We supply protective gear and work aids to firms whose fitters, electricians and painters work overhead, and they report sore necks. We want a passive neck support exoskeleton: worn on the upper body, without power, it holds the head from behind when the wearer looks up.

1. Volume: 1,500 a year.
2. Support: a head of 5 kg, taken as 50 N at the head rest. The push must build up gradually, and reach 50 N after 30 to 75 mm of backward travel at every height setting.
3. The wearer must be able to turn and nod while supported.
4. Life: 500 look-ups a shift, 200 shifts a year, five years.
5. Height: 60 mm of adjustment, measured along its own line, in steps of 15 mm or less and without tools. Each height lock must hold 100 N along that line.
6. One size for chest girths from 850 to 1,150 mm.
7. Mass: 350 g.
8. Where it presses on bone, the mean pressure must stay below 25 kPa at full support.
9. It will meet sweat, dust and rain. Whatever touches the head must come off for washing.
10. It must come off by opening a single fastening.
11. Our repair bench stocks buckles and adjusters for 20 mm webbing, so any belt must take those.
12. Cost: no more than 110 euros ex works, with tooling spread over three years. Tell us which choices serve this.
13. The maker is a general product shop with machining, sheet metal, printing, plastics and composites moulding, a sewing room and assembly. It has outside suppliers for castings, extrusions, rubber, springs, textiles and fasteners.

The designer's answer:

**Where the push goes**

The head pushes the rest backward with 50 N, and something on the body has to take the moment. My first idea is one leaf spring up from the upper back. From there to the nape is only about 140 mm. A glass-epoxy leaf 2 mm thick that bends 50 mm over that length works at 3 × 40,000 × 1 × 50 / 140² = 306 MPa. I allow 300 MPa for a million cycles, so it is used up before anyone leans harder. It also stands in the way of a collar.

Two rods that lie on the chest, pass over the collarbones and sweep back beside the neck have far more length to bend. Each is about 455 mm long and carries 25 N. When the head pushes back, the rod pivots over the collarbone and its foot tries to lift off the chest. A belt round the back holds the foot down.

The worst case is the highest setting on a full chest, where the rod bears at the lower end of its guide sleeve, 234 mm below the pad's middle. The moment is 25 × 234 = 5.9 N m. With the belt about 190 mm below that point, the foot pulls with 31 N, and the rod presses on the wearer with 31 + 25 = 56 N.

A steel wire as stiff as the rod's straight part would be 4.6 mm thick and weigh about 59 g. The glass-epoxy rod weighs about 30 g. The pair would cost me some 60 g, so steel loses on mass.

The rod is a leaf 7 mm wide and 6 mm thick up to the collarbone, with edges of R1.8. Its section modulus is 35.6 mm³, so the worst moment gives about 165 MPa. Round the 58-degree backward curve the moment falls off, and the leaf thins to 4 mm. The foot stays 6 mm round where the slider grips it. I estimate 165 MPa there in the top setting.

The whole centre line lies in one plane, so one heated mould makes the rod for either side. All fibre runs lengthwise, and a polyester veil keeps splinters in.

**Sixty millimetres under one thumb**

A friction clamp would need 100 / (2 × 0.2) = 250 N of squeeze to hold 100 N, and more once it is greasy. I use notches: seven at 10 mm pitch give exactly 60 mm. A slider of PA6-GF30 is moulded over the rod's foot, locked by two flats 5 mm apart and 30 mm long. The mould sets its two racks square to the rod's curve.

The slider runs in a moulded housing with an acetal lid. A push button straddles it, and its two lugs sit in the racks. Each lug takes 50 N on a root of 2.2 × 3 mm, with a lever of about 1.3 mm from the middle of the tooth, so it bends at about 20 MPa. The flanks are square, so load can't push the lugs out.

Two coil springs of 0.35 mm wire hold the button out, and freeing it takes about 6 N. A guard round the button stands only 0.5 mm below its face. What leans on it therefore pushes it 0.5 of the 2 mm that free the catch.

The rod leaves through a slot of 7.3 × 6.3 mm in the housing's nose. The anchor sits in a sewn pocket, and two flanged screws from behind fasten the lid to the strap.

**Holding the head without squeezing it**

A stiff bar between the rod tips would be simple, but it would tie the rods together, and then they couldn't bend unequally when the wearer turns. I hang the pad on a band of coated webbing instead. It folds when the rods move apart and twists to let the pad nod 15 degrees each way.

The price is that the loaded band draws the blocks on the rod tips inward, with an estimated 23 N a side. A 1.5 mm aluminium plate in the pad holds them off the head. It is 34 mm high, and I estimate about 95 MPa in it. It weighs about 26 g, which hurts, but foam alone would let the blocks close in.

The pad is 48 mm high and 210 mm long when laid flat. Behind its mesh face lie 5 mm of foam, the plate and a knit backing. Hook-and-loop tape holds it to the band, so it peels off for washing.

**Cloth that carries load**

The harness is one flat U that folds over the shoulders: lining, 5 mm of foam, a woven nylon core and a knit face. The face stretches, so every seam and both anchors also hold in the core. Under each rod a 1.5 mm aluminium plate spreads the force. On a full chest the rod bears at the sleeve's lower end. There 25 kPa takes 56 / 0.025 = 2,240 mm², far more than a 7 mm leaf finds on cloth and foam alone, so the plate runs on 48 mm below that end. With as much above it, 96 × 26 = 2,496 mm² bear, at 22 kPa. Under an even pressure the ends of that length bend back by 0.8 mm; in a 1 mm plate it would be 2.6 mm, half the depth of the foam. When the rod rolls onto the collarbone I expect about 40 N on the 3,300 mm² above the sleeve's lower end, or 12 kPa.

Belts and tabs are polyester webbing, 20 mm wide for the stocked fittings, except for one 10 mm tab. One ladder lock in front and one behind set the girth. A third sets a strap between the yoke and the back belt. One side-release buckle closes it all.

**Making 3,000 of each, not 1,500 of two**

The cost aim decides the layout of the hard pieces. Housing, lid, button, slider, end block and band clamp each serve both sides, so I need six injection moulds, not twelve. The end block does so because it sits on a square tip, and left and right stand a quarter turn apart. The moulded pieces get draft and cored walls.

The plates over the collarbones are handed, since the straps close in at 12.5 degrees. They are laser-cut and rolled, so that costs no mould. Large cloth and foam panels are cut on steel-rule dies; woven pockets and sleeves are laser-cut, which stops fraying. Screws, buckle, ladder locks, ring and binding tape are bought. There is no wiring.

Pockets, sleeves and tabs are sewn on first. Rod, slider, button and springs go into the housing and the lid is screwed on. With the strap folded back, the rod goes up through its sleeve and the anchor down into its pocket. Then come the strap screws, the bonded end blocks, the band and the pad. Once its block is bonded on, a rod can't be drawn back through the sleeve, so changing one means unpicking that sleeve.

**Against the brief**

1. Volume: not shown. The tooling suits 1,500 sets a year, but one heated mould has to cure 3,000 rods, so its cycle time must be worked out, and the sewing hours too.
2. Support: to be tested. I estimate 50 N at 33 mm of travel in the lowest notch and at 66 mm in the highest. The support is softer when set high, because more rod stands free.
3. Turning and nodding: to be tested on wearers.
4. Life: missed for hard pushes, which can pass the rods' 300 MPa allowance, otherwise to be tested. 500,000 look-ups at 165 MPa lie inside it. If a turned head put all 50 N on one rod in the top notch, that rod would see about 330 MPa.
5. Height: met, with 60 mm in 10 mm steps, by hand. The 100 N hold is to be tested with a pull on the whole anchor; by the sum, the lugs carry it, at 20 MPa where acetal yields at about 60.
6. Girth: met, 750 to 1,300 mm.
7. Mass: missed. I estimate 412 g: 266 for harness, anchors and belt, 70 for rods and sliders, 76 for the head rest. Even leaving out the pad's 26 g plate wouldn't save enough, so I ask the buyer: may it weigh 412 g, plus what the rods' stops and larger plates will add?
8. Pressure: missed on a full chest if a turned head puts more than about 28 N on one rod, otherwise to be tested on a torso form. The sum gives 22 kPa on a full chest when both rods share the head evenly, and 22 × 28 / 25 = 25 kPa at 28 N. The test must also be done with the head turned: all 50 N on one rod would double its force on the wearer, and bring 45 kPa. To bear that, the plate would need 112 / 0.025 = 4,480 mm² round the sleeve's lower end. The pad presses on the skull as well, and needs 50 / 0.025 = 2,000 mm² of contact there. That area is still to be measured; if it falls short, the pad's plate must be curved closer to the head.
9. Weather and washing: the pad comes off, so that is met. Screws and springs are stainless; wear in sweat and dust is to be tested.
10. Release: met, one buckle.
11. Fittings: met, 20 mm webbing.
12. Cost: not costed. Shared moulds, one rod shape and stock fittings serve it. Materials, labour and bought parts, plus the tooling spread over 4,500 sets, have yet to be summed against the 110 euros.
13. Maker: met. Moulding, sheet metal, sewing and assembly are in the shop; springs, textiles and fasteners come from its suppliers.

Besides the small plates, two weak spots remain. Nothing but rising force stops the rods, and a full 77 mm push in the lowest notch may reach about 500 MPa. That is half of what breaks the rod, but too much for daily use. A tired rod would snap beside the neck, so each rod needs a firm stop that leaves the travel to 50 N free, 33 mm in the lowest notch and 66 mm in the highest, yet acts before 300 MPa in every notch, also when one rod carries the whole head. Any pressure it puts on the shoulder has to be tested. The pad's depth also relies on usual body sizes, so its fit in the nape must be tried.

The model that follows has no stops for the rods, and its plates are too small for a rod that carries the whole head. I won't release it until both are worked out, the cost is known and the buyer has agreed to the mass.

design.py (build123d, millimetres) builds the pieces and their assembly, and ends with product, the parts list, where each made piece names the folder of its shop programs. Its other words: bodies: what moves as one, the first standing still; joins: how the copies of a body hold; joints: a tree, each at 0 in the pose drawn; holds_by: the pair that keeps a setting, or hand, or load; stops: copies that meet at the end of a range; followers: pushed along until they touch; springs: their two ends; order: each copy with the way it comes from, and how far; show: about six seconds of the product at work; stands: false if it is held, hung or bolted down; mounted: what a wall, door or bench holds; comes_out: pulls right out; flexes: a piece that bends as the hinge; slings: cloth or cord fast to two bodies; bends: pressed aside as the other moves; in_place: wound, tied or threaded where it sits; carries: the load of its use; yearly: how many are made in a year; spec: the ratings, loads, sizes and flows of such a product; tools: tool points with their payload. Part 1 of 2:

FILE: design.py
"""Passive neck support exoskeleton for overhead work.

Two composite spring rods rise from push-button anchors on a padded harness and carry a head rest between them.
The wearer faces -y; left and right are the wearer's, so the left side is +x.
"""

import functools
import math
from typing import NamedTuple

from build123d import *


# ---- Harness: a flat U, folded over the shoulders about lines along x
STRAP_END = (160, -14.5, 5)  # middle of the left strap's lower end
LEAN, SPLAY = 22, 12.5  # the straps lean forward, and close in toward the neck
FOOT_W, CORNER_R = 55, 6.5  # the straps' width at the pockets
WAIST_OUT, WAIST_IN = 21, 27  # above them, to either side of the rod
FOOT_TOP, WAIST_START, WAIST_TOP = 125, 175, 280  # along a strap
JOG_AT, JOG_ANGLE, JOG_R, JOG_RUN = 160, 5, 100, 31  # above the anchor the strap comes nearer to the rod
BREAST_RUN, FOLD_GAP = 61, 6
SHOULDER_ARCS = [(30, 32), (67, 75), (84, 100)]  # angle and radius: collarbone, shoulder, shoulder blade
OUTER_EDGE = [(370, 102), (450, 88), (504, 80)]  # along the flat, and from the middle
INNER_EDGE = [(350, 56), (410, 44), (466, 35)]
YOKE_TOP, YOKE_TOP_HALF, YOKE_BOTTOM, YOKE_BOTTOM_HALF = 488, 14, 537, 54
LINING_T, PADDING_T = 1, 5
FACE_T, CORE_T = 0.5, 0.5  # under the knit face a core of woven nylon fills the whole U; every seam and both anchors hold in it
HARNESS_H = PADDING_T / 2 + LINING_T  # from the middle of the padding to either face
TAPE_T, BINDING_R, BINDING_W = 0.6, 2.5, 6
# Aluminium plates spread each rod's force: 56 N round the sleeve's lower end, at 22 kPa on average, or 40 N over the collarbone, at 12.
# They run on below the sleeve, and are thick enough to bear there evenly. They keep clear of the binding's seam,
# and their tongues pass between the sleeves' seams
PATCH_START, PATCH_WAIST, PATCH_END = 178, 279, 340  # along a strap
PATCH_W, TONGUE_W, PATCH_T, PATCH_R = 32, 26, 1.5, 4
WEB_W, WEB_T, LAY = 20, 1, 0.05  # belt webbing, and the air between two layers of one strap

# ---- Spring rod. The anchor's frame: z up the rod from the strap's end, y toward the chest
ROD_D, ROD_OFF = 6, 15.5  # ROD_D: its round foot and tip; ROD_OFF: from the middle of the padding
LEAF_W, LEAF_R = 7, 1.8  # between them it is a leaf with rounded edges
LEAF_T, LEAF_TOP_T = ROD_D, 4  # thick up to the collarbone, it thins round its curve as the bending falls off
LEAF_START, FOOT_BLEND, TIP_BLEND = 98, 20, 14  # it blends into its round ends above the slider and under the end block
ROD_START, ROD_STRAIGHT = 27, 229
ROD_BACK, ROD_BACK_R, ROD_RISE, ROD_UP, ROD_UP_R, ROD_NECK = 58, 135, 20, 12, 100, 16
ROD_CHAMFER, RAMP = 0.5, 20  # RAMP: the slope on which a flat runs out
FOOT_FLATS, FOOT_FLATS_AT, FOOT_FLATS_L = 5, 8, 30  # two sunk flats lock the rod in the slider that is moulded over it
SQUARE, SQUARE_L = 4.8, 14  # the square tip clocks the end block
SOCKET_D, SQUARE_PLAY = 6.2, 0.1  # for the bond line, at the floor of the end block
# All fibre runs lengthwise: 40 GPa, 1000 MPa to break, 300 MPa for a million cycles. The rod pivots at the belt and bends onto the collarbone
FLEX_AT, FLEX_RANGE = 20, 28  # degrees round the rod's curve, and of bend; 28 degrees are 77 mm at the pad

# ---- Anchor
PITCH, NOTCHES, SET_AT = 10, 7, 1  # 60 mm of height, set one notch above the lowest
DRAFT, FINE_DRAFT, PLAY = 1, 0.5, 0.2
WALL, ROOT_R, LEAD_IN, LEAD_IN_ANGLE = 1.5, 0.5, 0.7, 30
HOUSING_W, HOUSING_FRONT, HOUSING_R = 21.4, -8.4, 2
HOUSING_START, NOSE_START, NOSE_END, NOSE_W, NOSE_FRONT = 13, 129, 149, 16.4, -6.4
LID_T = 1.6
STRAP_FACE = ROD_OFF - HARNESS_H
RIM = STRAP_FACE - LID_T
GUIDE_PLAY, GUIDE_DRAFT = 0.3, 3  # the leaf's bearing in the nose
GUIDE_W, GUIDE_T, GUIDE_R = LEAF_W + GUIDE_PLAY, LEAF_T + GUIDE_PLAY, LEAF_R + GUIDE_PLAY / 2
SLIDER_W, SLIDER_EDGE = 9, 1.2
STEADY_D, STEADY_AT = 2.5, 4  # two pins of the mould steady the rod's end
RACK_W, RACK_WEB, TOOTH_H, NOTCH_L, RACK_END = 13.2, 1.5, 2, 3.4, 3.8
RIB_T, RIB_END, RAIL_END, KEEL_X = 1.1, 128, 146, 1.8
BUTTON_W, BUTTON_START, BUTTON_END, BUTTON_FACE, BUTTON_T, BUTTON_EDGE = 14.4, 76, 93, -11.5, 2, 0.6
LIP_T, LIP_H = 1.3, 2.6  # a guard all round: what leans on the button pushes it 0.5 of the 2 that free the catch
LEGS_W = 17  # the button's width inside the housing
LUG_AT, LUG_L, SHELF_T, STROKE = 78.5, 3, 1.4, 3
SPRING_X, SPRING_D, SPRING_WIRE, SPRING_COILS, SPRING_FREE = 6.7, 4, 0.35, 5, 10
PEG_D, PEG_H, POST_D, POST_AT = 2.8, 1.2, 2.4, 87
SCREW_X, SCREW_AT, SCREW_D, SCREW_L, PILOT_D, CLEAR_D = 10.9, (24, 116), 2.2, 8, 1.75, 2.6
BOSS_D, BOSS_H, CUP_D, CUP_H, HEAD_D, HEAD_H = 5.4, 9, 6.8, 2, 4.6, 2
FLANGE_W, FLANGE_T, FLANGE_SPAN = 36, 1, (32, 108)  # the lid's wings lie in the pocket's corners against rolling
STRAP_SCREW_AT, STRAP_SCREW_L, STRAP_BOSS_D = (70, 108), 6.5, 6.4  # two screws fasten the lid to the strap's core
COLLAR_D, EYE_D, NIP = 5, 5.2, 0.2  # they seat on collars in eyes of face and core, and their flanges nip the cloth
SCREW_FLANGE_D, SCREW_FLANGE_T, WELL_D = 8, 0.6, 10  # their heads lie in wells, 4 below the lining
COLLAR_H = FACE_T + CORE_T - NIP
RACK_START = LUG_AT - (NOTCHES - 1 - SET_AT) * PITCH - RACK_END
RACK_L = (NOTCHES - 1) * PITCH + 2 * RACK_END
HEIGHT_RANGE = (-SET_AT * PITCH, (NOTCHES - 1 - SET_AT) * PITCH)
SLIDER_END = NOSE_END - WALL - HEIGHT_RANGE[1] - 0.3
SHELF_FRONT = TOOTH_H + 0.3
SHELF_BACK = SHELF_FRONT + SHELF_T
SPRING_L = RIM - SHELF_BACK
RIB_X = SLIDER_W / 2 + PLAY
BUTTON_AT = (BUTTON_START + BUTTON_END) / 2

# ---- Pocket and sleeve
CLOTH_T = 0.8
POCKET_TOP, POCKET_SLOPE, POCKET_FRONT, POCKET_HALF, POCKET_R, HEM_W = 126, 66, 18.4, 27, 2.4, 7
FLAP_AT, FLAP_SLOPE, FLAP_END, RELIEF = 15, 76, 0.5, 2
SLEEVE_START, SLEEVE_L, SLEEVE_SLOPE, SEAM_R = 226, 50, 65, 2

# ---- Head rest. The block's frame: z up the rod, x outward
BLOCK_H, BLOCK_W, BLOCK_IN, BLOCK_OUT, BLOCK_RIDGE, BLOCK_FACET = 35, 20, -5, 9.5, 11, 3
BLOCK_TURN, BLOCK_R = 45, 1  # each block faces its wing of the pad: left and right lie a quarter turn apart on the square
SOCKET_L = 32
SLOT_T, SLOT_L, SLOT_X, SLOT_R = 3.4, 6.4, 6.4, 1.4  # slot and hollows keep the block's walls even
HOLLOW_W, HOLLOW_L, HOLLOW_DEEP, HOLLOW_Z = 3.2, 10, 11, 10
CLAMP_T, CLAMP_W, CLAMP_H, CLAMP_R, CLAMP_CROWN = 5.6, 22, 32, 2, 45  # its crowned face leans on the pad's wing
CLAMP_FLOOR, COUNTERBORE_D = 2, 6.2  # the screws' heads lie 1.2 below that face
CLAMP_HOLLOW = (3.4, 16, 2)  # width, height and depth of the hollow between the screws
TEETH_X, BITE, SQUEEZE = (2.8, 9), 0.25, 0.15  # the screws' whole pull squeezes the band, and four ridges bite into it
PAD_SCREW_Y, PAD_SCREW_D, PAD_SCREW_L, PAD_PILOT_D, PAD_PILOT_L, PAD_CLEAR_D = 6.4, 2.9, 13, 2.4, 13, 3.2
BAND_W, BAND_R, BAND_Z, BAND_PAST, BAND_EYE_D = 25, 15, 423, 13, 3  # TPU-coated webbing, which doesn't comb out at a hole
FASTENER_W, FASTENER_T = 25, 2  # hook-and-loop tape between band and pad
PAD_AT, PAD_H = (0, -47, 428), 48  # worn, the straps stand upright and the pad lies in the hollow of the nape, under the back of the head
PAD_ARC, PAD_ARC_R, PAD_RUN, PAD_CREASE, PAD_CREASE_R, PAD_WING = 22, 58, 9, 30, 10, 68.5
MESH_T, CUSHION_T, BACKING_T = 1, 5, 0.5
# The loaded band draws the blocks in against the pad's wings. A stiff aluminium plate in the pad holds them apart and off the head:
# their 23 N a side close it by 2.5 mm, at 95 MPa
PLATE_T, PLATE_INSET = 1.5, 7
PAD_T = MESH_T + CUSHION_T + PLATE_T + BACKING_T
PAD_EDGE_R, PAD_EDGE_W = 1.5, 6.5  # the tape shows as a rim; its edges lie under face and backing
MESH_HOLE, MESH_PITCH, MESH_ROWS, MESH_MARGIN = 1.2, 8.5, 3, 4
PAD_TILT = 15  # the band twists between the blocks and lets the pad rock

# ---- Belt. Its fittings are bought, with slots for 20 mm webbing
BAR_D, SLOT_W, RAIL_W, FITTING_T = 3.2, WEB_W + 1, 2.5, 6
LOOP_R, STEP_ANGLE, STEP_R, STEP_LEAD, SEAM_L, END_FLAT = 2.2, 40, 1.6, 1.2, 30, 11
# A patch of wide webbing crosses the back of each strap's foot. The tabs are box-stitched to it, so the belt runs through in webbing
FOOT_PATCH_W, FOOT_PATCH_START = 50, 6.5
LOCK_TAB_AT, LOCK_TAB_SLANT, LOCK_TAB_TURN = 18, -17, 39  # height at the strap's middle, slant across it, and fold toward the ladder lock
RING_TAB_AT, RING_TAB_SLANT, RING_TAB_W = 48, -24, 10
TAB_LAP, TAB_R, TAB_RUN = 34, 3.1, 11
TAB_UP = 14  # ring tab and belt tab end so far up a pocket's side
RING_LAP, RING_AT, RING_WRAP, RING_TURN = 9, 35, 120, 66  # the tab's end and the ring's nose from the strap's middle; the ring swings back
RING_L, RING_NOSE, RING_BOW, RING_R = 21, 11, 2, 2.5  # RING_NOSE: the opening there; the arms bow outward
BELT_TAB_LAP = 32  # a tab across the right strap is box-stitched to the belt over this length
LOCK_BARS, LOCK_LIP, LOCK_RIB_D, LOCK_RIB_PITCH = 7, (8, 19), 1.6, 3.5
BUCKLE_L, BUCKLE_BODY, BUCKLE_T = 28, (4.5, 22), 8
TAIL_L, KEEPER_AT, KEEPER_W = 122, 68, 4  # from the ladder lock
TAIL_SLEEVE_AT, TAIL_SLEEVE_W, TAIL_SLEEVE_SLACK = 110, 43, 0.6
# A second ladder lock, left of the spine, is sewn to the back belt and takes in the side strap: it then moves away from the link strap
BACK_LOCK_AT, BACK_TAIL_L = 60, 155  # at the widest girth a finger's grip of tail still lies past each lock
LINK_LOCK_AT, LINK_TAIL_L = 42, 90  # a third one under the yoke sets the length over the shoulders
LINK_LOOP_R = 1.6
LINK_LAP, LINK_DROP = 19, 229  # degrees round the yoke, and length down to the belt's lower edge


def sin(degrees):
    return math.sin(math.radians(degrees))


def cos(degrees):
    return math.cos(math.radians(degrees))


def tan(degrees):
    return math.tan(math.radians(degrees))


class Fold(NamedTuple):
    """A rolled fold in cloth. A positive angle folds toward +Z of the flat; skew slants its line."""

    angle: float
    radius: float
    skew: float = 0

    @property
    def arc(self):
        return math.radians(abs(self.angle)) * self.radius

    @property
    def run(self):
        return self.arc / cos(self.skew)

    def turn(self, start, share=1):
        """Carries the flat behind the fold to its place."""
        line, centre = Pos(start, 0) * Rot(Z=-self.skew), Pos(Z=math.copysign(self.radius, self.angle))
        return line * centre * Rot(Y=-self.angle * share) * centre.inverse() * Pos(X=-self.arc * share) * line.inverse()


# The belt from the middle of the back to the ring and to the buckle, and the front strap from the buckle to the ladder lock
BELT_LEFT = [94, Fold(-39, 60, -43), 19, Fold(-62, 61, 32), 17, Fold(-59, 32, -34), 18]
BELT_RIGHT = [24, Fold(-28, 200, 45), 17, Fold(-66, 65, -14), 26, Fold(-49, 70, 1), 31, Fold(-50, 25, 14), 11]
BELT_FRONT = [32, Fold(7, 63, 18), 14, Fold(-13, 434, -14), 49, Fold(-31, 27, -10), 24]


def length_of(path):
    return sum(step.run if isinstance(step, Fold) else step for step in path)


class Drape:
    """Flat cloth laid along a path of straight lengths and folds. Its origin lies `before` from the path's start."""

    def __init__(self, path, before=0):
        self.start, self.end, self.folds, self.flats = -before, -before, [], [Location()]
        for step in path:
            if isinstance(step, Fold):
                self.folds.append((self.end, step))
                self.flats.append(Plane(self.flats[-1] * step.turn(self.end)).location)
            self.end += length_of([step])
        home = self.at(0).inverse()
        self.flats = [Plane(home * flat).location for flat in self.flats]

    def at(self, u, v=0, h=0):
        """Where the point (u, v) of the flat lies, h above the cloth's middle."""
        for (start, fold), flat in reversed(list(zip(self.folds, self.flats))):
            share = ((u - start) * cos(fold.skew) - v * sin(fold.skew)) / fold.arc
            if share > 0:
                return flat * fold.turn(start, min(share, 1)) * Pos(u, v, h)
        return self.flats[0] * Pos(u, v, h)


def both_ways(half, other=None):
    """A drape that runs to both sides of its middle, alike unless the other half is given."""
    first = half[0]
    middle = first._replace(angle=2 * first.angle) if isinstance(first, Fold) else 2 * first
    other = [step._replace(skew=-step.skew) if isinstance(step, Fold) else step for step in (other or half)[:0:-1]]
    return Drape([*other, middle, *half[1:]], length_of([*other, first]))


def turned_back(path, side, lap, radius=LOOP_R, lead=STEP_LEAD):
    """The way of a strap that has come along path, round a bar on that side and back on itself for the length lap."""
    off = WEB_T + LAY
    slope = (2 * radius - off - 2 * STEP_R * (1 - cos(STEP_ANGLE))) / sin(STEP_ANGLE)
    step = lead + 2 * STEP_R * sin(STEP_ANGLE) + slope * cos(STEP_ANGLE)
    back, drifts = [], []  # a skewed fold shifts the second layer along its line, so that it meets the next fold sooner or later
    for part in [path[-1] - step, *path[-2::-1]]:
        left = lap - length_of(back)
        if isinstance(part, Fold):
            fold = Fold(-part.angle, part.radius - math.copysign(off, side * part.angle), -part.skew)
            back[-1] += sum(drift * sin(fold.skew - skew) for drift, skew in drifts) / cos(fold.skew)
            drifts.append(((fold.arc - part.arc) * tan(fold.skew), fold.skew))
            if fold.run > left + END_FLAT:
                back += [fold._replace(angle=fold.angle * (left - END_FLAT) / fold.run), END_FLAT]
                break
            back.append(fold)
        elif part < left - END_FLAT:
            back.append(part)
        else:
            back.append(min(max(left, END_FLAT), part))
            break
    return [Fold(180 * side, radius), lead, Fold(STEP_ANGLE * side, STEP_R), slope, Fold(-STEP_ANGLE * side, STEP_R), *back]


def fold_into(path, plane, radius):
    """The straight length and the fold that bring a strap from the end of path into a plane, which is given in the frame of the path's start."""
    seen = Plane(Drape([*path, 1]).at(length_of(path)).inverse() * plane)
    side = -math.copysign(1, seen.z_dir.X)
    angle, skew = math.degrees(math.acos(seen.z_dir.Z)), math.degrees(math.atan(-seen.z_dir.Y / seen.z_dir.X))
    return [seen.origin.dot(seen.z_dir) / seen.z_dir.X - radius * tan(angle / 2) / cos(skew), Fold(side * angle, radius, skew)]


def strip(drape, width, low=-WEB_T / 2, high=WEB_T / 2, past=0):
    """Cloth of one width along a drape, between two heights."""
    begins = [(drape.start - past, 0), *((start + fold.run, fold.skew) for start, fold in drape.folds)]
    ends = [*((start, fold.skew) for start, fold in drape.folds), (drape.end + past, 0)]
    half = width / 2
    with BuildPart() as cloth:
        for k, (flat, (a, slant_a), (b, slant_b)) in enumerate(zip(drape.flats, begins, ends)):
            with BuildSketch(Plane(flat).offset(low)):
                lean_a, lean_b = half * tan(slant_a), half * tan(slant_b)
                Polygon((a - lean_a, -half), (b - lean_b, -half), (b + lean_b, half), (a + lean_a, half), align=None)
            extrude(amount=high - low)
            if k == len(drape.folds):
                break
            fold = drape.folds[k][1]
            middles = [drape.at(b + fold.run * n / 4, 0, (low + high) / 2) for n in range(5 if fold.skew else 1)]
            with BuildSketch(*(Plane(middle * Rot(Z=-fold.skew) * Plane.YZ.location) for middle in middles)):
                Rectangle(width / cos(fold.skew), high - low)
            if fold.skew:
                loft()
            else:
                revolve(axis=Axis((b, 0, math.copysign(fold.radius, fold.angle)), (0, -fold.angle, 0)).located(flat), revolution_arc=abs(fold.angle))
    return cloth.part


def stations(edge, inset=0, step=3):
    """Points along an edge of a flat outline that runs anticlockwise, moved in by inset, each with its heading."""
    count = max(8, round(edge.length / step))
    for k in range(count + 1):
        point, way = edge @ (k / count), edge % (k / count)
        yield point.X - inset * way.Y, point.Y + inset * way.X, math.degrees(math.atan2(way.Y, way.X))


def panel(drape, outline, inset, low, high):
    """One layer of a sewn panel: cloth on the drape, cut to the outline square to its face."""
    box = Compound(outline).bounding_box()
    knife = []
    for edge in outline:
        rims = [[drape.at(u, v, h).position for u, v, _ in stations(edge, inset)] for h in (low - 1, high + 1)]
        knife.append(Face.make_surface_from_curves(*(Edge.make_spline(rim, parameters=list(range(len(rim)))) for rim in rims)))
    cloth = strip(drape, 2 * max(box.max.Y, -box.min.Y) + 20, low, high, past=20)
    with BuildPart() as layer:
        add(min(cloth.split(Shell(knife), Keep.ALL), key=lambda piece: piece.bounding_box().diagonal))
    return layer.part


def binding(drape, edges, thickness, radius, width, h=0, step=6):
    """Tape folded round the edge of a panel of that thickness, whose middle lies h above the drape."""
    with BuildSketch() as section:
        RectangleRounded(4 * width, thickness + 2 * TAPE_T, radius, align=(Align.MIN, Align.CENTER))
        with Locations((TAPE_T, 0)):
            RectangleRounded(4 * width, thickness, radius - TAPE_T, align=(Align.MIN, Align.CENTER), mode=Mode.SUBTRACT)
        Rectangle(2 * width, 2 * thickness, mode=Mode.INTERSECT)
    runs = [[section.wire().moved(drape.at(u, v, h) * Rot(Z=heading) * Plane.YZ.location) for u, v, heading in stations(edge, 0, step)] for edge in edges]
    skins = [Shell.make_loft([*run[:-1], following[0]]) for run, following in zip(runs, [*runs[1:], runs[0]])]
    with BuildPart() as tape:
        add(Solid(Shell([face for skin in skins for face in skin.faces()])), clean=False)
    return tape.part


# ======== Harness
CHEST = Pos(0, *STRAP_END[1:]) * Rot(X=LEAN) * Plane((0, 0, 0), x_dir=(0, 0, 1), z_dir=(0, -1, 0)).location
SHOULDERS = Drape([JOG_AT, Fold(JOG_ANGLE, JOG_R), JOG_RUN, Fold(-JOG_ANGLE, JOG_R), BREAST_RUN,
                   *(step for angle, radius in SHOULDER_ARCS for step in (Fold(-angle, radius), FOLD_GAP)), 20])
JOG = JOG_RUN * sin(JOG_ANGLE) + 2 * JOG_R * (1 - cos(JOG_ANGLE))
LAYERS = {
    "lining": (-HARNESS_H, -PADDING_T / 2),
    "padding": (-PADDING_T / 2, PADDING_T / 2),
    "core": (PADDING_T / 2, PADDING_T / 2 + CORE_T),
    "face": (HARNESS_H - FACE_T, HARNESS_H),
}
LAYER_HOLES = {"lining": WELL_D, "padding": WELL_D, "core": EYE_D, "face": EYE_D}
PATCH_LAYER = (PADDING_T / 2 - PATCH_T, PADDING_T / 2)  # under the core; it sinks into the padding


def on_strap(along, outward, side=1):
    """A point of the flat harness, measured along a strap from its end and outward from its middle."""
    return along * cos(SPLAY) + outward * sin(SPLAY), side * (STRAP_END[0] - along * sin(SPLAY) + outward * cos(SPLAY))


def anchor(side):
    """The frame of an anchor: side 1 is the left, -1 the right."""
    return Pos(side * STRAP_END[0], *STRAP_END[1:]) * Rot(X=LEAN) * Rot(Y=-side * SPLAY) * Pos(Y=-ROD_OFF)


@functools.cache
def harness_half():
    """Half of the flat outline, from the middle of the yoke's bottom round one strap to the middle of its top."""
    up, down, foot = (cos(SPLAY), -sin(SPLAY)), (-cos(SPLAY), sin(SPLAY)), FOOT_W / 2
    return [
        Line((YOKE_BOTTOM, 0), (YOKE_BOTTOM, YOKE_BOTTOM_HALF)),
        Spline((YOKE_BOTTOM, YOKE_BOTTOM_HALF), *OUTER_EDGE[-1:], tangents=[(0, 1), (-cos(9), sin(9))], tangent_scalars=[1.15, 1.15]),
        Spline(*OUTER_EDGE[::-1], on_strap(WAIST_TOP, WAIST_OUT), tangents=[(-cos(9), sin(9)), down]),
        Line(on_strap(WAIST_TOP, WAIST_OUT), on_strap(WAIST_START, WAIST_OUT)),
        Spline(on_strap(WAIST_START, WAIST_OUT), on_strap(FOOT_TOP, foot), tangents=[down, down]),
        Line(on_strap(FOOT_TOP, foot), on_strap(CORNER_R, foot)),
        TangentArc(on_strap(CORNER_R, foot), on_strap(0, foot - CORNER_R), tangent=down),
        Line(on_strap(0, foot - CORNER_R), on_strap(0, CORNER_R - foot)),
        TangentArc(on_strap(0, CORNER_R - foot), on_strap(CORNER_R, -foot), tangent=(-sin(SPLAY), -cos(SPLAY))),
        Line(on_strap(CORNER_R, -foot), on_strap(FOOT_TOP, -foot)),
        Spline(on_strap(FOOT_TOP, -foot), on_strap(WAIST_START, -WAIST_IN), tangents=[up, up]),
        Line(on_strap(WAIST_START, -WAIST_IN), on_strap(WAIST_TOP, -WAIST_IN)),
        Spline(on_strap(WAIST_TOP, -WAIST_IN), *INNER_EDGE, tangents=[up, (cos(16), -sin(16))]),
        Spline(INNER_EDGE[-1], (YOKE_TOP, YOKE_TOP_HALF), tangents=[(cos(16), -sin(16)), (0, -1)], tangent_scalars=[1.1, 1.1]),
        Line((YOKE_TOP, YOKE_TOP_HALF), (YOKE_TOP, 0)),
    ]


@functools.cache
def harness_outline():
    half = [curve.edge() for curve in harness_half()]
    return [*half, *(edge.mirror(Plane.XZ).reversed() for edge in reversed(half))]


def strap_screws():
    """Where the anchors' screws pass through the flat harness."""
    return [on_strap(along, 0, side) for side in (1, -1) for along in STRAP_SCREW_AT]


def harness_layer(name):
    cloth = panel(SHOULDERS, harness_outline(), BINDING_R, *LAYERS[name])
    with BuildPart() as layer:
        add(cloth)
        with BuildSketch(), Locations(*strap_screws()):
            Circle(LAYER_HOLES[name] / 2)
        extrude(amount=2 * HARNESS_H, both=True, mode=Mode.SUBTRACT)
    return layer.part


def make_harness_lining():
    return harness_layer("lining")


def make_harness_padding():
    return harness_layer("padding")


def make_harness_core():
    return harness_layer("core")


def make_harness_face():
    return harness_layer("face")


def make_harness_binding():
    return binding(SHOULDERS, harness_outline(), 2 * HARNESS_H, BINDING_R, BINDING_W)


def patch_corners(side):
    """A wear patch on the flat harness, anticlockwise. It lies midway between the strap's edges, and widens above the sleeve."""
    middle, flare = (WAIST_OUT - WAIST_IN) / 2, PATCH_W - TONGUE_W
    half = [(PATCH_START, TONGUE_W / 2), (PATCH_WAIST, TONGUE_W / 2), (PATCH_WAIST + flare, PATCH_W / 2), (PATCH_END, PATCH_W / 2)]
    corners = [*((along, -across) for along, across in half), *reversed(half)]
    return [on_strap(along, middle + across, -side) for along, across in corners][::-side]


def wear_patch(side):
    with BuildSketch() as blank:
        Polygon(*patch_corners(side), align=None)
        fillet(blank.vertices(), PATCH_R)
    return panel(SHOULDERS, blank.wire().order_edges(), 0, *PATCH_LAYER)


def make_left_wear_patch():
    return wear_patch(1)


def make_right_wear_patch():
    return wear_patch(-1)


# ======== Pocket and sleeve: flat X across the strap, flat Y up it
def facing(y, z):
    """A frame on an anchor whose Z looks away from the chest."""
    return Plane((0, y, z), x_dir=(1, 0, 0), z_dir=(0, -1, 0)).location


def hat(crown, radius, slope, depth, reach):
    """Half of a hat section: crown, side and a seam flange that ends at reach."""
    side = (depth - (radius + SEAM_R) * (1 - cos(slope))) / sin(slope)
    flange = reach - crown - (radius + SEAM_R) * sin(slope) - side * cos(slope)
    return [*([crown] if crown else []), Fold(-slope, radius), side, Fold(slope, SEAM_R), flange]


POCKET_DEPTH = STRAP_FACE - TAPE_T - HOUSING_FRONT
POCKET = both_ways(hat(POCKET_FRONT / 2, POCKET_R, POCKET_SLOPE, POCKET_DEPTH, POCKET_HALF))
FLAP = Drape(hat(1, POCKET_R, FLAP_SLOPE, POCKET_DEPTH, FLAP_AT + 1 - FLAP_END), 1)
POCKET_PLACE = facing(HOUSING_FRONT - CLOTH_T / 2, 0)
OPENING = (BUTTON_W + 2 * PLAY, BUTTON_END - BUTTON_START + 2 * PLAY)  # in the housing, for the button
GUARD = [size + 2 * LIP_T for size in OPENING]
WINDOW = [size + 3 * PLAY for size in GUARD]
SLEEVE_FACE = STRAP_FACE - JOG
SLEEVE_R, SLEEVE_FRONT = (size + GUIDE_PLAY + CLOTH_T / 2 for size in (LEAF_R, LEAF_T / 2))
SLEEVE_DEPTH = SLEEVE_FRONT + SLEEVE_FACE - CLOTH_T / 2
SLEEVE = both_ways(*(hat(LEAF_W / 2 - LEAF_R, SLEEVE_R, SLEEVE_SLOPE, SLEEVE_DEPTH, edge - BINDING_W - LAY) for edge in (WAIST_OUT, WAIST_IN)))
SLEEVE_AT = SLEEVE_START + SLEEVE_L / 2


def pocket_side_end(depth):
    """How far down the pocket's sides reach at a depth under its front: they end flush with the flap."""
    return FLAP_AT - (POCKET_R + CLOTH_T / 2) * tan(FLAP_SLOPE / 2) - (depth + CLOTH_T / 2) / tan(FLAP_SLOPE)


def flap_half(depth):
    """Half the width of the flap that closes the pocket's foot, between the sides."""
    return POCKET_FRONT / 2 - PLAY + max(depth, 0) / tan(POCKET_SLOPE)


def make_anchor_pocket():
    sides = strip(POCKET, 2 * POCKET_TOP, -CLOTH_T / 2, CLOTH_T / 2)
    flap = strip(FLAP, FOOT_W, -CLOTH_T / 2, CLOTH_T / 2).moved(Pos(0, FLAP_AT) * Rot(Z=-90))
    relief = strip(both_ways([POCKET_FRONT / 2, Fold(-POCKET_SLOPE, POCKET_R), RELIEF]), 2 * FLAP_AT, -CLOTH_T, CLOTH_T)
    deep = POCKET_DEPTH + CLOTH_T
    with BuildPart() as foot:
        with BuildSketch(Plane.XZ):
            edge = [(flap_half(depth), -depth) for depth in (-CLOTH_T, 0, deep)]
            Polygon(*edge, *((-x, z) for x, z in reversed(edge)), align=None)
        extrude(amount=POCKET_TOP, both=True)
        add(flap, mode=Mode.INTERSECT)
    with BuildPart() as pocket:
        add(sides)
        with BuildSketch(Plane.YZ):
            Polygon((-POCKET_TOP, -deep), (pocket_side_end(deep), -deep), (pocket_side_end(-CLOTH_T), CLOTH_T), (-POCKET_TOP, CLOTH_T), align=None)
        extrude(amount=FOOT_W, both=True, mode=Mode.SUBTRACT)
        add(relief, mode=Mode.SUBTRACT)
        with BuildSketch(), Locations((0, BUTTON_AT)):
            RectangleRounded(*WINDOW, 2 * PLAY)
        extrude(amount=CLOTH_T, both=True, mode=Mode.SUBTRACT)
        add(foot.part)
    return pocket.part


def make_pocket_hem():
    return strip(POCKET, HEM_W, CLOTH_T / 2, 1.5 * CLOTH_T)


def make_guide_sleeve():
    return strip(SLEEVE, SLEEVE_L, -CLOTH_T / 2, CLOTH_T / 2)


# ======== Spring rod
ROD_STEPS = [ROD_STRAIGHT, Fold(ROD_BACK, ROD_BACK_R), ROD_RISE, Fold(-ROD_UP, ROD_UP_R), ROD_NECK + SOCKET_L]
ROD_RUN = Drape(ROD_STEPS)
ROD_FRAME = Plane((0, 0, ROD_START), x_dir=(0, 0, 1), z_dir=(0, 1, 0)).location
BLOCK_SEAT = Pos((ROD_FRAME * ROD_RUN.at(ROD_RUN.end - SOCKET_L)).position) * Rot(X=ROD_UP - ROD_BACK)


def square_cut(across):
    """What four flats take off a round tip that ends at z = SOCKET_L. They taper, so the square seats as it goes home."""
    start, root = SOCKET_L - SQUARE_L, across / 2 + SQUARE_L * tan(FINE_DRAFT)
    with BuildPart() as cut:
        with BuildSketch(*(Plane(Rot(Z=turn) * Plane.XZ.location) for turn in range(0, 360, 90))):
            Polygon((root, start), (ROD_D, start - (ROD_D - root) / tan(RAMP)), (ROD_D, SOCKET_L + 1), (across / 2 - tan(FINE_DRAFT), SOCKET_L + 1), align=None)
        extrude(amount=ROD_D, both=True)
    return cut.part


def across_rod(along):
    """A sketch plane square to the rod, so far from its foot: x across the strap, y toward the chest."""
    return Plane(ROD_FRAME * ROD_RUN.at(along) * Plane.YZ.location)


def make_spring_rod():
    square = square_cut(SQUARE).moved(BLOCK_SEAT * Rot(Z=BLOCK_TURN))
    (back_at, back), (up_at, up) = ROD_RUN.folds
    foot, neck = LEAF_START - ROD_START, up_at + up.arc
    with BuildPart() as rod:
        for start, length in ((0, foot), (neck + TIP_BLEND, ROD_RUN.end - neck - TIP_BLEND)):
            with BuildSketch(across_rod(start)):
                Circle(ROD_D / 2)
            extrude(amount=length)
        ends = rod.faces().filter_by(GeomType.PLANE).sort_by(Axis.Z)
        chamfer(ends[0].edges() + ends[-1].edges(), ROD_CHAMFER)
        for round_at, leaf_at, thick in ((foot, foot + FOOT_BLEND, LEAF_T), (neck + TIP_BLEND, neck, LEAF_TOP_T)):
            with BuildSketch(across_rod(round_at)):
                Circle(ROD_D / 2)
            with BuildSketch(across_rod(leaf_at)):
                RectangleRounded(LEAF_W, thick, LEAF_R)
            loft()
        with BuildSketch(across_rod(foot + FOOT_BLEND)):
            RectangleRounded(LEAF_W, LEAF_T, LEAF_R)
        extrude(amount=back_at - foot - FOOT_BLEND)
        for share in (k / 8 for k in range(9)):
            with BuildSketch(across_rod(back_at + share * back.arc)):
                RectangleRounded(LEAF_W, LEAF_T + share * (LEAF_TOP_T - LEAF_T), LEAF_R)
        loft()
        with BuildSketch(across_rod(up_at)) as top:
            RectangleRounded(LEAF_W, LEAF_TOP_T, LEAF_R)
        extrude(amount=-ROD_RISE)
        revolve(top.sketch, Axis((0, -ROD_UP_R, 0), (1, 0, 0)).located(across_rod(up_at).location), ROD_UP)
        with BuildSketch(Plane.XZ):
            start, end, run_out = ROD_START + FOOT_FLATS_AT, ROD_START + FOOT_FLATS_AT + FOOT_FLATS_L, (ROD_D - FOOT_FLATS / 2) / tan(RAMP)
            Polygon((FOOT_FLATS / 2, start), (ROD_D, start - run_out), (ROD_D, end + run_out), (FOOT_FLATS / 2, end), align=None)
            mirror(about=Plane.YZ)
        extrude(amount=ROD_D, both=True, mode=Mode.SUBTRACT)
        add(square, mode=Mode.SUBTRACT)
    return rod.part


def on_rod(side, along):
    return (anchor(side) * ROD_FRAME * ROD_RUN.at(along)).position


def block_place(side):
    return anchor(side) * BLOCK_SEAT * Rot(Z=90 + side * (BLOCK_TURN - 90))


# ======== Anchor
def level(y):
    """A sketch plane across an anchor, x across and y up; it looks to the front."""
    return Plane.XZ.offset(-y)


SCREWS = [(x, z) for z in SCREW_AT for x in (-SCREW_X, SCREW_X)]
SPRINGS = [(x, LUG_AT) for x in (-SPRING_X, SPRING_X)]
STRAP_SCREWS = [(0, z) for z in STRAP_SCREW_AT]
BOSS_FACE = RIM - CUP_H
STRAP_BOSS_END = SLIDER_W / 2 + 3 * PLAY


def anchor_outline(inset=0):
    foot, nose = HOUSING_W / 2, NOSE_W / 2
    with BuildSketch() as outline:
        Polygon((-foot, HOUSING_START), (foot, HOUSING_START), (foot, NOSE_START), (nose, NOSE_END), (-nose, NOSE_END), (-foot, NOSE_START), align=None)
        if inset:
            offset(amount=-inset, kind=Kind.INTERSECTION)
    return outline.sketch


def hood(inset):
    """The housing's outer body, or the room that lies inset inside it."""
    outline = level(RIM) * anchor_outline(inset)
    slope = Vector(0, NOSE_END - NOSE_START, HOUSING_FRONT - NOSE_FRONT).normalized()
    with BuildPart() as body:
        extrude(outline, amount=RIM - HOUSING_FRONT - inset, taper=DRAFT)
        split(bisect_by=Plane((0, HOUSING_FRONT + inset, NOSE_START + 0.5), z_dir=slope), keep=Keep.TOP)
        fillet([edge for edge in body.edges() if edge.center().Y < RIM - 0.1], HOUSING_R - inset)
    return body.part


def rib_marks(x0, x1, *spans):
    """A pair of ribs, left and right, for each span along the anchor."""
    with BuildSketch() as marks:
        for z0, z1 in spans:
            with Locations((-(x0 + x1) / 2, (z0 + z1) / 2), ((x0 + x1) / 2, (z0 + z1) / 2)):
                Rectangle(x1 - x0, z1 - z0)
    return marks.sketch


def make_anchor_housing():
    """Guide for the slider; its tapered nose is the grey cap above the pocket."""
    floor, gate = HOUSING_FRONT + WALL / 2, (BUTTON_START - PLAY, BUTTON_END + PLAY)
    runners = level(floor) * rib_marks(RIB_X, RIB_X + RIB_T, (HOUSING_START + 1, gate[0]), (gate[1], RIB_END))
    cheeks = level(floor) * rib_marks(RACK_W / 2 + PLAY, HOUSING_W / 2 - 1, (gate[0] - WALL, gate[0]), (gate[1], gate[1] + WALL))
    outer, room = hood(0), hood(WALL)
    with BuildPart() as pillars:  # the bosses run down to the front wall inside the housing
        with BuildSketch(level(floor)), Locations(*SCREWS):
            Circle(BOSS_D / 2 + 0.1)
        extrude(amount=floor - BOSS_FACE, taper=FINE_DRAFT)
        add(hood(WALL / 2), mode=Mode.INTERSECT)
    with BuildPart() as housing:
        add(outer)
        add(room, mode=Mode.SUBTRACT)
        add(pillars.part)
        with BuildSketch(level(BOSS_FACE)), Locations(*SCREWS):
            Circle(BOSS_D / 2 - 0.15)
        extrude(amount=BOSS_H, taper=DRAFT)
        extrude(runners, amount=floor + RACK_WEB + PLAY, taper=FINE_DRAFT)
        extrude(cheeks, amount=floor - BOSS_FACE + CUP_H, taper=FINE_DRAFT)
        with BuildSketch(level(floor)), Locations((0, BUTTON_AT)):
            RectangleRounded(*GUARD, ROOT_R)
        extrude(amount=WALL / 2 + LIP_H, taper=DRAFT)
        for cut in housing_cuts():
            add(cut, mode=Mode.SUBTRACT)
    return housing.part


def housing_cuts():
    """The housing's openings: seats for the lid's cups, pilot holes, the button's window and the rod's bearing."""
    with BuildPart() as seats:
        with BuildSketch(level(BOSS_FACE)), Locations(*SCREWS):
            Circle(CUP_D / 2 + PLAY)
        extrude(amount=-CUP_H - 1)
        with BuildSketch(level(BOSS_FACE)), Locations(*SCREWS):
            Circle(PILOT_D / 2)
        extrude(amount=BOSS_H - WALL)
        with BuildSketch(level(BOSS_FACE)), Locations(*SCREWS):
            Circle(SCREW_D / 2)
        extrude(amount=LEAD_IN, taper=LEAD_IN_ANGLE)
    with BuildPart() as window:
        with BuildSketch(level(HOUSING_FRONT + WALL + 1)), Locations((0, BUTTON_AT)):
            Rectangle(*(size - 0.1 for size in OPENING))
        extrude(amount=WALL + LIP_H + 2, taper=-FINE_DRAFT)
    with BuildPart() as bearing:
        with BuildSketch(Plane.XY.offset(NOSE_END - 2 * WALL)):
            mouth = GUIDE_W / 2 + (RIM + 1) * tan(GUIDE_DRAFT)
            RectangleRounded(GUIDE_W, GUIDE_T, GUIDE_R)
            Polygon((-GUIDE_W / 2, 0), (GUIDE_W / 2, 0), (mouth, RIM + 1), (-mouth, RIM + 1), align=None)
        extrude(amount=3 * WALL)
    return [seats.part, window.part, bearing.part]


def strap_pilots():
    with BuildPart() as pilots:
        with BuildSketch(level(STRAP_FACE + COLLAR_H)), Locations(*STRAP_SCREWS):
            Circle(PAD_PILOT_D / 2)
        extrude(amount=STRAP_FACE + COLLAR_H - STRAP_BOSS_END)
        with BuildSketch(level(STRAP_FACE + COLLAR_H)), Locations(*STRAP_SCREWS):
            Circle(PAD_SCREW_D / 2)
        extrude(amount=LEAD_IN, taper=LEAD_IN_ANGLE)
    return pilots.part


def make_housing_lid():
    """Closes the housing from behind, and carries the rails, the spring seats, the rest of the rod's bearing and the bosses for the strap's screws."""
    plate = level(STRAP_FACE) * anchor_outline()
    rails = level(RIM) * rib_marks(RIB_X, RIB_X + RIB_T, (HOUSING_START + WALL + 1, BUTTON_START - PLAY), (BUTTON_END + PLAY, RAIL_END))
    keels = level(RIM) * rib_marks(KEEL_X, KEEL_X + RIB_T, (BUTTON_END + PLAY, NOSE_END - WALL / 2))
    with BuildPart() as lid:
        extrude(plate, amount=LID_T)
        fillet(lid.edges().filter_by(Axis.Y), HOUSING_R)
        with BuildSketch(level(STRAP_FACE)), Locations((0, sum(FLANGE_SPAN) / 2)):
            RectangleRounded(FLANGE_W, FLANGE_SPAN[1] - FLANGE_SPAN[0], HOUSING_R)
        extrude(amount=FLANGE_T)
        with BuildSketch(level(STRAP_FACE)), Locations(*SCREWS):
            Circle(CUP_D / 2)
        extrude(amount=LID_T + CUP_H, taper=DRAFT)
        extrude(rails, amount=RIM - TOOTH_H - PLAY, taper=FINE_DRAFT)
        with BuildSketch(level(RIM)), Locations(*SPRINGS):
            Circle(PEG_D / 2)
        extrude(amount=PEG_H, taper=10 * DRAFT)
        with BuildSketch(level(RIM)), Locations(*((x, POST_AT) for x, _ in SPRINGS)):
            Circle(POST_D / 2)
        extrude(amount=SPRING_L - STROKE, taper=DRAFT)
        with BuildSketch(level(RIM)), Locations((0, NOSE_END - WALL / 2 - PLAY / 2)):
            Rectangle(GUIDE_W, WALL)
        extrude(amount=RIM - GUIDE_T / 2, taper=DRAFT)
        extrude(keels, amount=RIM - STRAP_BOSS_END, taper=FINE_DRAFT)  # behind the slider, they brace the bearing
        with BuildSketch(level(RIM)), Locations(*STRAP_SCREWS):
            Circle(STRAP_BOSS_D / 2)
        extrude(amount=RIM - STRAP_BOSS_END, taper=DRAFT)
        with BuildSketch(level(STRAP_FACE)), Locations(*STRAP_SCREWS):
            Circle(COLLAR_D / 2)
        extrude(amount=-COLLAR_H, taper=10 * DRAFT)
        add(strap_pilots(), mode=Mode.SUBTRACT)
        with BuildSketch(level(STRAP_FACE)), Locations(*SCREWS):
            Circle(HEAD_D / 2)
        extrude(amount=HEAD_H, mode=Mode.SUBTRACT)
        with BuildSketch(level(STRAP_FACE)), Locations(*SCREWS):
            Circle(CLEAR_D / 2)
        extrude(amount=LID_T + CUP_H, mode=Mode.SUBTRACT)
    return lid.part


def make_slider():
    """Moulded over the rod's foot, so the mould sets the racks square to the rod's curve."""
    rod = make_spring_rod()
    with BuildPart() as slider:
        with BuildSketch(level(0)), Locations((0, (RACK_START + SLIDER_END) / 2)):
            Rectangle(SLIDER_W, SLIDER_END - RACK_START)
        extrude(amount=SLIDER_W / 2, both=True, taper=DRAFT)
        chamfer([edge for edge in slider.edges().filter_by(Axis.Z) if abs(edge.center().Y) > 1], SLIDER_EDGE)
        with BuildSketch(level(0)), Locations((0, RACK_START + RACK_L / 2)):
            Rectangle(RACK_W, RACK_L)
        extrude(amount=RACK_WEB)
        with BuildSketch(level(0)), Locations((0, RACK_START + RACK_L / 2)):
            Rectangle(RACK_W, RACK_L)
            with GridLocations(RACK_W, PITCH, 2, NOTCHES):
                RectangleRounded(RACK_W - SLIDER_W + 1, NOTCH_L, ROOT_R, mode=Mode.SUBTRACT)
        extrude(amount=-TOOTH_H)
        with BuildSketch(level(0)), Locations((0, ROD_START + STEADY_AT)):
            Circle(STEADY_D / 2)
        extrude(amount=SLIDER_W, both=True, mode=Mode.SUBTRACT)
        add(rod, mode=Mode.SUBTRACT)
    return slider.part


def make_catch_button():
    """Straddles the slider; its two lugs lie in the racks from behind, and leave them when it is pressed."""
    cap, outer, inner, tip = BUTTON_W / 2, LEGS_W / 2, RACK_W / 2 + 0.3, SLIDER_W / 2 + PLAY
    shoulder = HOUSING_FRONT + WALL + 0.3
    half = [(cap - BUTTON_EDGE, BUTTON_FACE), (cap, BUTTON_FACE + BUTTON_EDGE), (cap, shoulder), (outer - ROOT_R, shoulder), (outer, shoulder + ROOT_R),
            (outer, SHELF_BACK), (tip, SHELF_BACK), (tip, SHELF_FRONT), (inner, SHELF_FRONT), (inner, shoulder + WALL), (cap - WALL, shoulder + WALL),
            (cap - WALL, BUTTON_FACE + BUTTON_T + ROOT_R), (cap - WALL - ROOT_R, BUTTON_FACE + BUTTON_T)]
    with BuildPart() as button:
        with BuildSketch(Plane.XY.offset(LUG_AT)) as section:
            Polygon(*half, *((-x, y) for x, y in reversed(half)), align=None)
        extrude(amount=BUTTON_END - LUG_AT, dir=(0, 0, 1), taper=FINE_DRAFT)
        extrude(section.sketch, amount=LUG_AT - BUTTON_START, dir=(0, 0, -1), taper=FINE_DRAFT)
        with BuildSketch(level(0)), Locations(*((side * (tip + inner + PLAY) / 2, LUG_AT) for side in (-1, 1))):
            Rectangle(inner + PLAY - tip, LUG_L)
        extrude(amount=-SHELF_FRONT - PLAY)
        with BuildSketch(level(SHELF_BACK - PLAY)), Locations(*SPRINGS):
            Circle(PEG_D / 2)
        extrude(amount=-PEG_H - PLAY, taper=10 * DRAFT)
    return button.part


def make_catch_spring():
    with BuildPart() as spring:
        with BuildSketch():
            Circle(SPRING_D / 2)
            Circle(SPRING_D / 2 - SPRING_WIRE, mode=Mode.SUBTRACT)
        extrude(amount=SPRING_L)
    return spring.part


def tapping_screw(d, length, head_d, head_h):
    """Pan head with a cross recess."""
    with BuildPart() as screw:
        with BuildSketch(Plane.XZ):
            shank = [(0, -length), (0.1 * d, -length), (d / 2, 0.8 * d - length), (d / 2, 0)]
            Polygon(*shank, (head_d / 2, 0), (head_d / 2, 0.58 * head_h), (head_d / 3, head_h), (0, head_h), align=None)
        revolve(axis=Axis.Z)
        with BuildSketch(Plane.XY.offset(head_h)):
            Rectangle(head_d / 2, d / 4)
            Rectangle(d / 4, head_d / 2)
        extrude(amount=-head_h / 2, mode=Mode.SUBTRACT)
    return screw.part


def make_lid_screw():
    return tapping_screw(SCREW_D, SCREW_L, head_d=4.2, head_h=1.8)


def make_strap_screw():
    plain = tapping_screw(PAD_SCREW_D, STRAP_SCREW_L, head_d=5.5, head_h=2.2)
    with BuildPart() as screw:
        add(plain)
        with BuildSketch():
            Circle(SCREW_FLANGE_D / 2)
        extrude(amount=SCREW_FLANGE_T)
    return screw.part


def make_pad_screw():
    return tapping_screw(PAD_SCREW_D, PAD_SCREW_L, head_d=5.5, head_h=2.4)


# ======== End blocks
PAD_SCREWS = [(y, BLOCK_H / 2) for y in (-PAD_SCREW_Y, PAD_SCREW_Y)]

CLAMP_FRAME = Plane((BLOCK_IN - WEB_T + SQUEEZE, 0, BLOCK_H / 2), x_dir=(0, -1, 0), z_dir=(-1, 0, 0)).location


def block_hollows():
    """What is cored from the block's inner face, and what from its foot."""
    with BuildPart() as inside:
        with BuildSketch(Plane.YZ.offset(BLOCK_IN)), Locations((0, BLOCK_H / 2)), GridLocations(2 * PAD_SCREW_Y, 2 * HOLLOW_Z, 2, 2):
            RectangleRounded(HOLLOW_W, HOLLOW_L, BLOCK_R)
        extrude(amount=HOLLOW_DEEP, taper=DRAFT)
        fillet(inside.edges().group_by(Axis.X)[-1], ROOT_R)
        with BuildSketch(Plane.YZ.offset(BLOCK_IN)), Locations(*PAD_SCREWS):
            Circle(PAD_PILOT_D / 2)
        extrude(amount=PAD_PILOT_L, taper=FINE_DRAFT)
        with BuildSketch(Plane.YZ.offset(BLOCK_IN)), Locations(*PAD_SCREWS):
            Circle(PAD_SCREW_D / 2)
        extrude(amount=LEAD_IN, taper=LEAD_IN_ANGLE)
    square, mouth = square_cut(SQUARE + SQUARE_PLAY), SOCKET_D / 2 + SOCKET_L * tan(FINE_DRAFT)
    with BuildPart() as below:
        with BuildSketch(Plane.XZ):
            rim = [(mouth + ROD_CHAMFER, -1), (mouth + ROD_CHAMFER, 0), (mouth, 2 * ROD_CHAMFER)]
            Polygon((0, -1), *rim, (SOCKET_D / 2, SOCKET_L), (0, SOCKET_L), align=None)
        revolve(axis=Axis.Z)
        add(square, mode=Mode.SUBTRACT)
        with BuildSketch(Plane.XY.offset(-1)), Locations((SLOT_X, 0)):
            RectangleRounded(SLOT_T, SLOT_L, SLOT_R)
        extrude(amount=SOCKET_L + 1, taper=FINE_DRAFT)
    return inside.part, below.part


def make_end_block():
    hollows = block_hollows()
    with BuildPart() as block:
        with BuildSketch(Plane.YZ.offset(BLOCK_IN)), Locations((0, BLOCK_H / 2)):
            Rectangle(BLOCK_W, BLOCK_H)
        extrude(amount=BLOCK_RIDGE - BLOCK_IN + 1, taper=DRAFT)
        with BuildSketch(Plane.XZ):
            Polygon((BLOCK_IN, 0), (BLOCK_OUT, 0), (BLOCK_RIDGE, BLOCK_H / 2), (BLOCK_OUT, BLOCK_H), (BLOCK_IN, BLOCK_H), align=None)
        extrude(amount=BLOCK_W, both=True, mode=Mode.INTERSECT)
        chamfer([edge for edge in block.edges() if edge.center().X > BLOCK_OUT and abs(edge.center().Y) > BLOCK_W / 3], BLOCK_FACET)
        fillet([edge for edge in block.edges() if abs(edge.center().Z - BLOCK_H / 2) > BLOCK_H / 2 - 1 and edge.center().X > BLOCK_IN + 1], BLOCK_R)
        for hollow in hollows:
            add(hollow, mode=Mode.SUBTRACT)
    return block.part


def clamp_hollow():
    with BuildPart() as hollow:
        with BuildSketch():
            RectangleRounded(*CLAMP_HOLLOW[:2], BLOCK_R)
        extrude(amount=CLAMP_HOLLOW[2], taper=DRAFT)
    return hollow.part


def make_band_clamp():
    hollow = clamp_hollow()
    with BuildPart() as clamp:
        with BuildSketch():
            RectangleRounded(CLAMP_W, CLAMP_H, CLAMP_R)
        extrude(amount=CLAMP_T + 1, taper=DRAFT)
        with BuildSketch(Plane.YZ), Locations((0, CLAMP_T - CLAMP_CROWN)):
            Circle(CLAMP_CROWN)
        extrude(amount=CLAMP_W, both=True, mode=Mode.INTERSECT)
        fillet(clamp.faces().sort_by(Axis.Z)[-1].edges(), BLOCK_R)
        with BuildSketch(), Locations(*((side * x, 0) for x in TEETH_X for side in (-1, 1))):
            Rectangle(WALL, BAND_W)
        extrude(amount=-BITE, taper=45)
        with BuildSketch(Plane.XY.offset(CLAMP_FLOOR)), GridLocations(2 * PAD_SCREW_Y, 0, 2, 1):
            Circle(COUNTERBORE_D / 2)
        extrude(amount=CLAMP_T, taper=-DRAFT, mode=Mode.SUBTRACT)
        with BuildSketch(), GridLocations(2 * PAD_SCREW_Y, 0, 2, 1):
            Circle(PAD_CLEAR_D / 2)
        extrude(amount=CLAMP_T, mode=Mode.SUBTRACT)
        add(hollow, mode=Mode.SUBTRACT)
    return clamp.part


# ======== Head pad: flat X along it, flat Y up, Z toward the head
PAD_PLACE = Plane(PAD_AT, x_dir=(1, 0, 0), z_dir=(0, -1, 0)).location
PAD_LAYERS = {
    "backing": (-PAD_T / 2, -PAD_T / 2 + BACKING_T),
    "plate": (-PAD_T / 2 + BACKING_T, -PAD_T / 2 + BACKING_T + PLATE_T),
    "cushion": (PAD_T / 2 - MESH_T - CUSHION_T, PAD_T / 2 - MESH_T),
    "face": (PAD_T / 2 - MESH_T, PAD_T / 2),
}
MESH_AT = sum(PAD_LAYERS["face"]) / 2


def pad_drape(h=0):
    """The pad's curve, h above its middle: round the back of the head, then a crease and a wing on each side."""
    return both_ways([Fold(PAD_ARC, PAD_ARC_R - h), PAD_RUN, Fold(PAD_CREASE, PAD_CREASE_R - h), PAD_WING])


PAD, MESH = pad_drape(), pad_drape(MESH_AT)


@functools.cache
def pad_outline():
    u, v = PAD.end - PAD_H / 2, PAD_H / 2
    half = [Line((-u, -v), (u, -v)).edge(), ThreePointArc((u, -v), (u + v, 0), (u, v)).edge()]
    return [*half, *(edge.rotate(Axis.Z, 180) for edge in half)]


def mesh_rows():
    """The openings of the spacer mesh, row by row; every other row is shifted by half a pitch."""
    reach, rows = PAD_H / 2 - MESH_MARGIN, []
    for row in range(-int(reach / MESH_ROWS), int(reach / MESH_ROWS) + 1):
        v = row * MESH_ROWS
        last = MESH.end - PAD_H / 2 + math.sqrt(reach**2 - v**2)
        count = 2 * int(last / MESH_PITCH + row % 2 / 2) + 1 - row % 2
        rows.append([((k - (count - 1) / 2) * MESH_PITCH, v) for k in range(count)])
    return rows


def make_pad_backing():
    return panel(PAD, pad_outline(), PAD_EDGE_R, *PAD_LAYERS["backing"])


def make_pad_plate():
    return panel(PAD, pad_outline(), PLATE_INSET, *PAD_LAYERS["plate"])


def make_pad_cushion():
    return panel(PAD, pad_outline(), PAD_EDGE_R, *PAD_LAYERS["cushion"])


def make_pad_face():
    cloth = panel(PAD, pad_outline(), PAD_EDGE_R, *PAD_LAYERS["face"])
    with BuildPart() as face:
        add(cloth)
        with Locations(*(Pos(Z=MESH_AT) * MESH.at(u, v) for row in mesh_rows() for u, v in row)):
            Cylinder(MESH_HOLE / 2, 2 * MESH_T, mode=Mode.SUBTRACT)
    return face.part


def make_pad_binding():
    return binding(PAD, pad_outline(), PLATE_T + CUSHION_T - 2 * TAPE_T, PAD_EDGE_R, PAD_EDGE_W, h=(BACKING_T - MESH_T) / 2, step=3)


BAND_OFF = PAD_T / 2 + FASTENER_T + WEB_T / 2
BAND_PLACE = PAD_PLACE * Pos(0, BAND_Z - PAD_AT[2], -BAND_OFF)


@functools.cache
def band_layout():
    """The band lies on the pad's back, runs off it and folds into the plane of each clamp. Gives its drape and the left clamp's place on its flat."""
    wrap = Fold(PAD_ARC, PAD_ARC_R + BAND_OFF)
    clamp = BAND_PLACE.inverse() * block_place(1) * CLAMP_FRAME * Pos(Z=SQUEEZE - WEB_T / 2)
    half = [wrap, *fold_into([wrap], clamp, BAND_R)]
    mark = Plane(Drape([*half, 1]).flats[-1].inverse() * clamp)
    return both_ways([*half, mark.origin.X + BAND_W - length_of(half)]), mark


def make_pad_fastener():
    drape = both_ways([Fold(PAD_ARC, PAD_ARC_R + BAND_OFF), FASTENER_T])
    return strip(drape, FASTENER_W, WEB_T / 2, WEB_T / 2 + FASTENER_T)


def make_head_band():
    drape, mark = band_layout()
    cloth = strip(drape, BAND_W)
    with BuildPart() as ends:
        with BuildSketch(Plane(drape.flats[-1] * mark.location)):
            with GridLocations(2 * PAD_SCREW_Y, 0, 2, 1):
                Circle(BAND_EYE_D / 2)
            with Locations((BAND_PAST, 0)):
                Rectangle(2 * BAND_W, 3 * BAND_W, align=(Align.MIN, Align.CENTER))
        extrude(amount=WEB_T, both=True)
        mirror(about=Plane.YZ)
    with BuildPart() as band:
        add(cloth)
        add(ends.part, mode=Mode.SUBTRACT)
    return band.part


# ======== Belt: flat X along the webbing, Z away from the wearer
def up_pocket(start, skew):
    """The end of a tab that has come round a strap's edge: from start over the pocket's seam, and up its side."""
    (_, side), (seam_at, seam) = POCKET.folds[-2:]
    foot = POCKET.at(seam_at + seam.arc).position.X + (STEP_R + (CLOTH_T + WEB_T) / 2 - SEAM_R) * tan(POCKET_SLOPE / 2)
    return [(start - foot) / cos(skew), Fold(side.angle, STEP_R, skew), TAB_UP]


def strap_back(side, outward, height=0, slant=0):
    """The plane of a tab that lies on a foot patch, from the middle of the strap. X runs outward (1) or inward (-1)."""
    return anchor(side) * Plane((0, ROD_OFF + ON_PATCH, height), x_dir=(side * outward, 0, 0), z_dir=(0, -1, 0)).location * Rot(Z=slant)


def ring_tab():
    """Crosses the back of the left strap, goes round the ring's nose and comes back on the front."""
    down = (ROUND_EDGE - 2 * LOOP_R) / sin(RING_WRAP)
    start = (RING_AT + down * cos(RING_WRAP)) * cos(RING_TAB_SLANT)
    return Drape([RING_LAP + RING_AT, Fold(RING_WRAP, LOOP_R), down, Fold(180 - RING_WRAP, LOOP_R), *up_pocket(start, -RING_TAB_SLANT)], RING_LAP)


def belt_tab():
    """Lies on the inside of the back belt, leaves it for the back of the right strap and crosses that. Gives its drape and its place."""
    belt = Drape(BELT_RIGHT)
    start, fold = belt.folds[-2]
    share = (BELT_TAB_LAP - END_FLAT / 2) / fold.run
    lap = [Fold(fold.angle * share, fold.radius - WEB_T - LAY, fold.skew)]
    place = BELT_PLACE * Rot(Z=180) * belt.at(start + (1 - share) * fold.run, 0, -WEB_T - LAY)
    back = place.inverse() * strap_back(-1, -1)
    path = [*lap, *fold_into(lap, back, STEP_R)]
    seen = Plane(Drape([*path, 1]).at(length_of(path)).inverse() * back * Pos(X=EDGE_FOLD_AT))
    skew = -math.degrees(math.atan2(seen.x_dir.Y, seen.x_dir.X))
    corner = Fold(90, TAB_R, skew)
    path += [seen.origin.dot(seen.x_dir) / seen.x_dir.X, corner, (ROUND_EDGE - 2 * TAB_R) / cos(skew), corner, *up_pocket(EDGE_FOLD_AT, skew)]
    return Drape([END_FLAT / 2, *path], END_FLAT / 2), place


def strap(path, tail=SEAM_L):
    """Webbing along a path, with a sewn loop at its start; its end turns back as another such loop, or as a longer tail."""
    first = turned_back(path[::-1], 1, SEAM_L)[::-1]
    return Drape([*first, *path, *turned_back(path, 1, tail)], length_of(first))


ON_CLOTH = HARNESS_H + WEB_T / 2  # webbing that is stitched down on the harness; where it crosses the binding, it presses that into the padding
ON_PATCH = ON_CLOTH + WEB_T
ROUND_EDGE = ON_PATCH + HARNESS_H + TAPE_T + CLOTH_T + WEB_T / 2  # from a tab on the patch to a tab on the pocket's seam
EDGE_FOLD_AT = FOOT_W / 2 + WEB_T / 2 - TAB_R
FOOT_PATCH = both_ways([FOOT_W / 2 - BINDING_W - LAY])
FOOT_PATCH_PLACE = facing(ROD_OFF + ON_CLOTH, FOOT_PATCH_START + FOOT_PATCH_W / 2)
LOCK_TAB_PATH = [TAB_LAP, Fold(LOCK_TAB_TURN, TAB_R, LOCK_TAB_SLANT), TAB_RUN]
LOCK_TAB = Drape([*LOCK_TAB_PATH, *turned_back(LOCK_TAB_PATH, -1, SEAM_L)])
LOCK_TAB_PLACE = strap_back(1, -1, LOCK_TAB_AT, LOCK_TAB_SLANT) * Pos(X=(FOOT_W / 2 - BINDING_R / 2) / cos(LOCK_TAB_SLANT) - TAB_LAP)
RING_TAB, RING_TAB_PLACE = ring_tab(), strap_back(1, 1, RING_TAB_AT, RING_TAB_SLANT)
RING_PLACE = RING_TAB_PLACE * Pos(RING_AT, 0, LOOP_R) * Rot(Y=RING_TURN)
YOKE_FOLD_AT, YOKE_FOLD = SHOULDERS.folds[-1]
YOKE_PLACE = CHEST * SHOULDERS.at(YOKE_FOLD_AT + YOKE_FOLD.arc, 0, ON_CLOTH)
YOKE_LAP, YOKE_DROP = [2, Fold(-LINK_LAP, YOKE_FOLD.radius + ON_CLOTH)], [LINK_LOCK_AT - LOCK_BARS]
